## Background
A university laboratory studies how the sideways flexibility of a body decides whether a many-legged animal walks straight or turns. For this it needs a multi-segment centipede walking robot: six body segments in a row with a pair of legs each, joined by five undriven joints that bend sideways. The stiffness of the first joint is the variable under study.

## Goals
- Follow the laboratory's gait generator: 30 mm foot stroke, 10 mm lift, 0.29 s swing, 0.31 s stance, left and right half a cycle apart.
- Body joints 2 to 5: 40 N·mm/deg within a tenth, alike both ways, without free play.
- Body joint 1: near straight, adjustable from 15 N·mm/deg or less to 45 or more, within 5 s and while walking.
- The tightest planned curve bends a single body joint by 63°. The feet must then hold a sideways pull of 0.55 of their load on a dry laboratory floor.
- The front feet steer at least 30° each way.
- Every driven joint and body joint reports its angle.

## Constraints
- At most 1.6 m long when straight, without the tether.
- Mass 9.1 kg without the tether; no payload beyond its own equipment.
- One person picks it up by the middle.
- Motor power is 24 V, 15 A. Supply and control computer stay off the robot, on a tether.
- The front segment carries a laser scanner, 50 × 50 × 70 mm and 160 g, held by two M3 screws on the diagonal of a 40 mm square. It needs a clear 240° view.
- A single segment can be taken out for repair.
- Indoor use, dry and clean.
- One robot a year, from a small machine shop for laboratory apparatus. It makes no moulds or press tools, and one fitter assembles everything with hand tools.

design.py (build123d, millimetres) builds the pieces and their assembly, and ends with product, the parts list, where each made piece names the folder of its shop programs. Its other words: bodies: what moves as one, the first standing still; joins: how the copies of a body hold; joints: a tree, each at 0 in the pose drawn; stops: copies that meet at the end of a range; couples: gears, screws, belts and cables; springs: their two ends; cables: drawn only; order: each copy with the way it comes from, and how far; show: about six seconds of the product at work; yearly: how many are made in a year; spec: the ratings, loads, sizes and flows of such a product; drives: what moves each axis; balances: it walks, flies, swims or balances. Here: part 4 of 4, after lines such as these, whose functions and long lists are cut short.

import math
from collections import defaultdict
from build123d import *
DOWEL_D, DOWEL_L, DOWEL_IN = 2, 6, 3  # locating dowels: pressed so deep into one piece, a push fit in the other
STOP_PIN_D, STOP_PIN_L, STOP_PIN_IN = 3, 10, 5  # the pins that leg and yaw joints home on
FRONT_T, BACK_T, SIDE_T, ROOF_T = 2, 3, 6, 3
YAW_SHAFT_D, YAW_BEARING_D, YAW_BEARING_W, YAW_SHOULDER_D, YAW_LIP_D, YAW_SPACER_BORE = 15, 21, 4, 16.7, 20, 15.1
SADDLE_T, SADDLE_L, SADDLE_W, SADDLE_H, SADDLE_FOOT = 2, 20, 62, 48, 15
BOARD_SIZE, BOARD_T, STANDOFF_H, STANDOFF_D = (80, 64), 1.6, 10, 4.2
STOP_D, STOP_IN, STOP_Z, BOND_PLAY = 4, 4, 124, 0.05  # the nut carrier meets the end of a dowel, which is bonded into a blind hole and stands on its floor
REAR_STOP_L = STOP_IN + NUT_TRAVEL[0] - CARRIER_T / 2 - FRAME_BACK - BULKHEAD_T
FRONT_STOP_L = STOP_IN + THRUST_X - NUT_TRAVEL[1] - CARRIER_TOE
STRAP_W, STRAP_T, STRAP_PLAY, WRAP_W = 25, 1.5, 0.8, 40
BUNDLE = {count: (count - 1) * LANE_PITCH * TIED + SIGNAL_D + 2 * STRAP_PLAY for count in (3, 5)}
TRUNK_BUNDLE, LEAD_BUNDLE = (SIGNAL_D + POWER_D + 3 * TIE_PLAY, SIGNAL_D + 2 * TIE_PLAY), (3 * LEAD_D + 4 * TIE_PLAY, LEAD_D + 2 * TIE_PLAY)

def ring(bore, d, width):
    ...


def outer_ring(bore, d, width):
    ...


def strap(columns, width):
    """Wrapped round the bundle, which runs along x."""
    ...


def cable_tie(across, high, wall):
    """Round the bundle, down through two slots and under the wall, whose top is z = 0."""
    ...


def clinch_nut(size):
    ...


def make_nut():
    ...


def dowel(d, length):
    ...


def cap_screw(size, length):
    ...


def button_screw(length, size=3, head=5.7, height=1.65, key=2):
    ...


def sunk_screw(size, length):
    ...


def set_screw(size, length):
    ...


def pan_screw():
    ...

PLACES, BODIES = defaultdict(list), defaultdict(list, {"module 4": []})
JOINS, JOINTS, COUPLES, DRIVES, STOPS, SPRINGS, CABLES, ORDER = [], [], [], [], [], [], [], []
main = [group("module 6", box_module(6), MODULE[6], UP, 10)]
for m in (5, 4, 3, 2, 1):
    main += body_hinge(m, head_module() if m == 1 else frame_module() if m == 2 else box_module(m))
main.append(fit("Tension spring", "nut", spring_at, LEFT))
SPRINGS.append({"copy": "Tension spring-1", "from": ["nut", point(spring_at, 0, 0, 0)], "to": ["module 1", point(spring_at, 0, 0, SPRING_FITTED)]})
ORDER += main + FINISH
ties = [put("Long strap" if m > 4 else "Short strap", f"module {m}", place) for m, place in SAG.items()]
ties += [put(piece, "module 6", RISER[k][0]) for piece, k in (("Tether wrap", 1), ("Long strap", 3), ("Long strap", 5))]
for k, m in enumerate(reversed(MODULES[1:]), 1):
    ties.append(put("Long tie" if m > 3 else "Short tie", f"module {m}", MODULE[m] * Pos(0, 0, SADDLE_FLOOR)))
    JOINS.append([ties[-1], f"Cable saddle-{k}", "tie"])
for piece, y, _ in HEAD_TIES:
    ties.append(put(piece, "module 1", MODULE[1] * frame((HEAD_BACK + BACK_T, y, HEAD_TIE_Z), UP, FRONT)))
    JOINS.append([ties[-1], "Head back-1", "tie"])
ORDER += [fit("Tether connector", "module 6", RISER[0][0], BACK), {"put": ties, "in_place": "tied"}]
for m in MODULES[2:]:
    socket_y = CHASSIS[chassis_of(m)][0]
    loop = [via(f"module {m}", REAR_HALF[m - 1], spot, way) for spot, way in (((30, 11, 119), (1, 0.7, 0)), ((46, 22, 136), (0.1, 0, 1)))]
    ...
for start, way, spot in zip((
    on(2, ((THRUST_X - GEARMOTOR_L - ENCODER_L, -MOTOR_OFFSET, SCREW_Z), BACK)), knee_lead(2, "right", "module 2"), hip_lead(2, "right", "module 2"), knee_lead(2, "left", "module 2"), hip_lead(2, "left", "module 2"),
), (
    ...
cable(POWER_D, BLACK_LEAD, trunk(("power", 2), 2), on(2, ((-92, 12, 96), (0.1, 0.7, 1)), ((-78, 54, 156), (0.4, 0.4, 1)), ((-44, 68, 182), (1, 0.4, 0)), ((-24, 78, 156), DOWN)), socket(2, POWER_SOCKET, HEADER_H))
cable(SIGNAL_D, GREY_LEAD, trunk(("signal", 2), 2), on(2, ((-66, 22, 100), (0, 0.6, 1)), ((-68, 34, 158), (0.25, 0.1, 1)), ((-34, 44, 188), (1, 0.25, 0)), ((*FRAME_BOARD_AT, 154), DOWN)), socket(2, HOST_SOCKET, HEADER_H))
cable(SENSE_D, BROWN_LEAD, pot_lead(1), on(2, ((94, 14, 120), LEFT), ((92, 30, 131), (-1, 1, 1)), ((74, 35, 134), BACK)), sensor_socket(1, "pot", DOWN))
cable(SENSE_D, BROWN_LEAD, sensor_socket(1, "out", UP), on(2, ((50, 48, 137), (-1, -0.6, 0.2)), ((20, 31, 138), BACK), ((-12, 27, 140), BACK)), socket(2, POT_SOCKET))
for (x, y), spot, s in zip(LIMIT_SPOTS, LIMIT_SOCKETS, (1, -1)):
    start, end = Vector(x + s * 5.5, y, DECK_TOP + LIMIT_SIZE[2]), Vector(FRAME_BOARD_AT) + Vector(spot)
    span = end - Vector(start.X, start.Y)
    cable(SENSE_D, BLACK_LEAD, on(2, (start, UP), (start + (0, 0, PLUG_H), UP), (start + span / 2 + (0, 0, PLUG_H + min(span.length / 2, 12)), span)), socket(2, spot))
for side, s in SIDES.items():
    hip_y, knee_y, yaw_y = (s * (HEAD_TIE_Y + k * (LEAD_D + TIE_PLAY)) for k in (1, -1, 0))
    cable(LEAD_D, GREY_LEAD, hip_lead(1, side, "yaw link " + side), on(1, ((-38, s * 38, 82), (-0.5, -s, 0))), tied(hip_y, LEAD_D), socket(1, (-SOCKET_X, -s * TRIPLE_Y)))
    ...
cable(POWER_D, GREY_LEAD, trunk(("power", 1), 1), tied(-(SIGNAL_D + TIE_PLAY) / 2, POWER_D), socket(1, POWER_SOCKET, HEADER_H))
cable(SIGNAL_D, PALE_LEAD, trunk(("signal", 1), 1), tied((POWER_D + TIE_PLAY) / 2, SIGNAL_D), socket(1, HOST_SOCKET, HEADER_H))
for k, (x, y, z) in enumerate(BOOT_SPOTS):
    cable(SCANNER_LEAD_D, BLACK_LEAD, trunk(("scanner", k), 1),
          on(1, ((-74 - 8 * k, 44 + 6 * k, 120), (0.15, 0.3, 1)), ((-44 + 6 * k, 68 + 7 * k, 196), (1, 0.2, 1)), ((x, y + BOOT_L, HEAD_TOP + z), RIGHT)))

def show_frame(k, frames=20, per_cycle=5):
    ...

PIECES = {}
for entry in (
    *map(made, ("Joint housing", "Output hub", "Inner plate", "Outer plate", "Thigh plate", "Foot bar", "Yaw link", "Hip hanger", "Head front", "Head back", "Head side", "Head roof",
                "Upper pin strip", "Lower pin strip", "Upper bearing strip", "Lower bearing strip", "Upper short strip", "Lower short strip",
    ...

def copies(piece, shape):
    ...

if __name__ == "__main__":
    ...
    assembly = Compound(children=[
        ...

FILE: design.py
        *copies("Yaw bearing outer", outer_ring(YAW_SHAFT_D, YAW_BEARING_D, YAW_BEARING_W)),  # Yaw bearing outer
        *copies("Long strap", strap(5, STRAP_W)),  # Long strap
        *copies("Short strap", strap(3, STRAP_W)),  # Short strap
        *copies("Tether wrap", strap(5, WRAP_W)),  # Tether wrap
        *copies("Long tie", cable_tie(BUNDLE[5], BUNDLE[3], SADDLE_T)),  # Long tie
        *copies("Short tie", cable_tie(BUNDLE[3], BUNDLE[3], SADDLE_T)),  # Short tie
        *copies("Trunk tie", cable_tie(*TRUNK_BUNDLE, BACK_T)),  # Trunk tie
        *copies("Lead tie", cable_tie(*LEAD_BUNDLE, BACK_T)),  # Lead tie
        *copies("Clinch nut M3", clinch_nut(3)),  # Clinch nut M3
        *copies("Clinch nut M4", clinch_nut(4)),  # Clinch nut M4
        *copies("Nut M3", make_nut()),  # Nut M3
        *copies("Stop dowel", dowel(STOP_D, REAR_STOP_L)),  # Stop dowel
        *copies("Long stop dowel", dowel(STOP_D, FRONT_STOP_L)),  # Long stop dowel
        *copies("Stop pin", dowel(STOP_PIN_D, STOP_PIN_L)),  # Stop pin
        *copies("Dowel", dowel(DOWEL_D, DOWEL_L)),  # Dowel
        *copies("Standoff", ring(3, STANDOFF_D, STANDOFF_H)),  # Standoff
        *copies("Cover screw", pan_screw()),  # Cover screw
        *copies("Sunk screw M2x5", sunk_screw(2, 5)),  # Sunk screw M2x5
        *copies("Sunk screw M2x8", sunk_screw(2, 8)),  # Sunk screw M2x8
        *copies("Sunk screw M3x10", sunk_screw(3, 10)),  # Sunk screw M3x10
        *copies("Sunk screw M4x12", sunk_screw(4, 12)),  # Sunk screw M4x12
        *copies("Sunk screw M4x16", sunk_screw(4, 16)),  # Sunk screw M4x16
        *copies("Cap screw M2x4", cap_screw(2, 4)),  # Cap screw M2x4
        *copies("Cap screw M2x5", cap_screw(2, 5)),  # Cap screw M2x5
        *copies("Cap screw M2x8", cap_screw(2, 8)),  # Cap screw M2x8
        *copies("Cap screw M2x12", cap_screw(2, 12)),  # Cap screw M2x12
        *copies("Cap screw M2x25", cap_screw(2, 25)),  # Cap screw M2x25
        *copies("Cap screw M3x6", cap_screw(3, 6)),  # Cap screw M3x6
        *copies("Cap screw M3x8", cap_screw(3, 8)),  # Cap screw M3x8
        *copies("Cap screw M3x10", cap_screw(3, 10)),  # Cap screw M3x10
        *copies("Cap screw M3x12", cap_screw(3, 12)),  # Cap screw M3x12
        *copies("Cap screw M3x16", cap_screw(3, 16)),  # Cap screw M3x16
        *copies("Cap screw M4x16", cap_screw(4, 16)),  # Cap screw M4x16
        *copies("Button screw M3x6", button_screw(6)),  # Button screw M3x6
        *copies("Button screw M3x5", button_screw(5)),  # Button screw M3x5
        *copies("Button screw M3x10", button_screw(10)),  # Button screw M3x10
        *copies("Button screw M3x12", button_screw(12)),  # Button screw M3x12
        *copies("Set screw M2x2", set_screw(2, 2)),  # Set screw M2x2
        *copies("Set screw M2x3", set_screw(2, 3)),  # Set screw M2x3
        *copies("Set screw M3x4", set_screw(3, 4)),  # Set screw M3x4
    ])

product = {
    "name": "Walking robot",
    "yearly": 1,
    "pieces": PIECES,
    "bodies": dict(BODIES),
    "joins": JOINS,
    "joints": JOINTS,
    "stops": STOPS,
    "couples": COUPLES,
    "drives": DRIVES,
    "springs": SPRINGS,
    "balances": True,
    # 24 V motor rail: bench supply, 15 A, through the stop button's relay (both off the robot) and one power cable to each module's board, fused at 4 A at both ends.
    #   Each of the 27 motors has a DRV8871 bridge, and one six-core lead for itself and its encoder. There are no brakes.
    #   The bridges limit leg and yaw motors to 0.53 A (the gear's 1.4 N m) and the adjuster to 0.29 A (250 N): 3.2 A a board and 14 A in all.
    # 5 V logic rail: the control computer, 2 A, not cut by the stop button, in each module's signal cable with the bridge inputs and the encoder, potentiometer and limit lines.
    #   It has a return of its own, which meets the motors' return at the supply and, on each board, only through 100 ohms: no motor current runs in it.
    #   Motor current lifts a board's own return above it, so each bridge input has a series resistor and a Schottky clamp.
    #   Each potentiometer reaches the board behind it through a sensor board, in its bridge or on module 2's deck; both limit switches plug into module 2's board.
    # Scanner: 5 V, 0.5 A in a lead of its own, and a USB lead, both in the tether.
    "cables": CABLES,
    "order": ORDER,
    "show": [show_frame(k) for k in range(1, 21)],
    "spec": {"grams": 9100, "volts": 24},
}
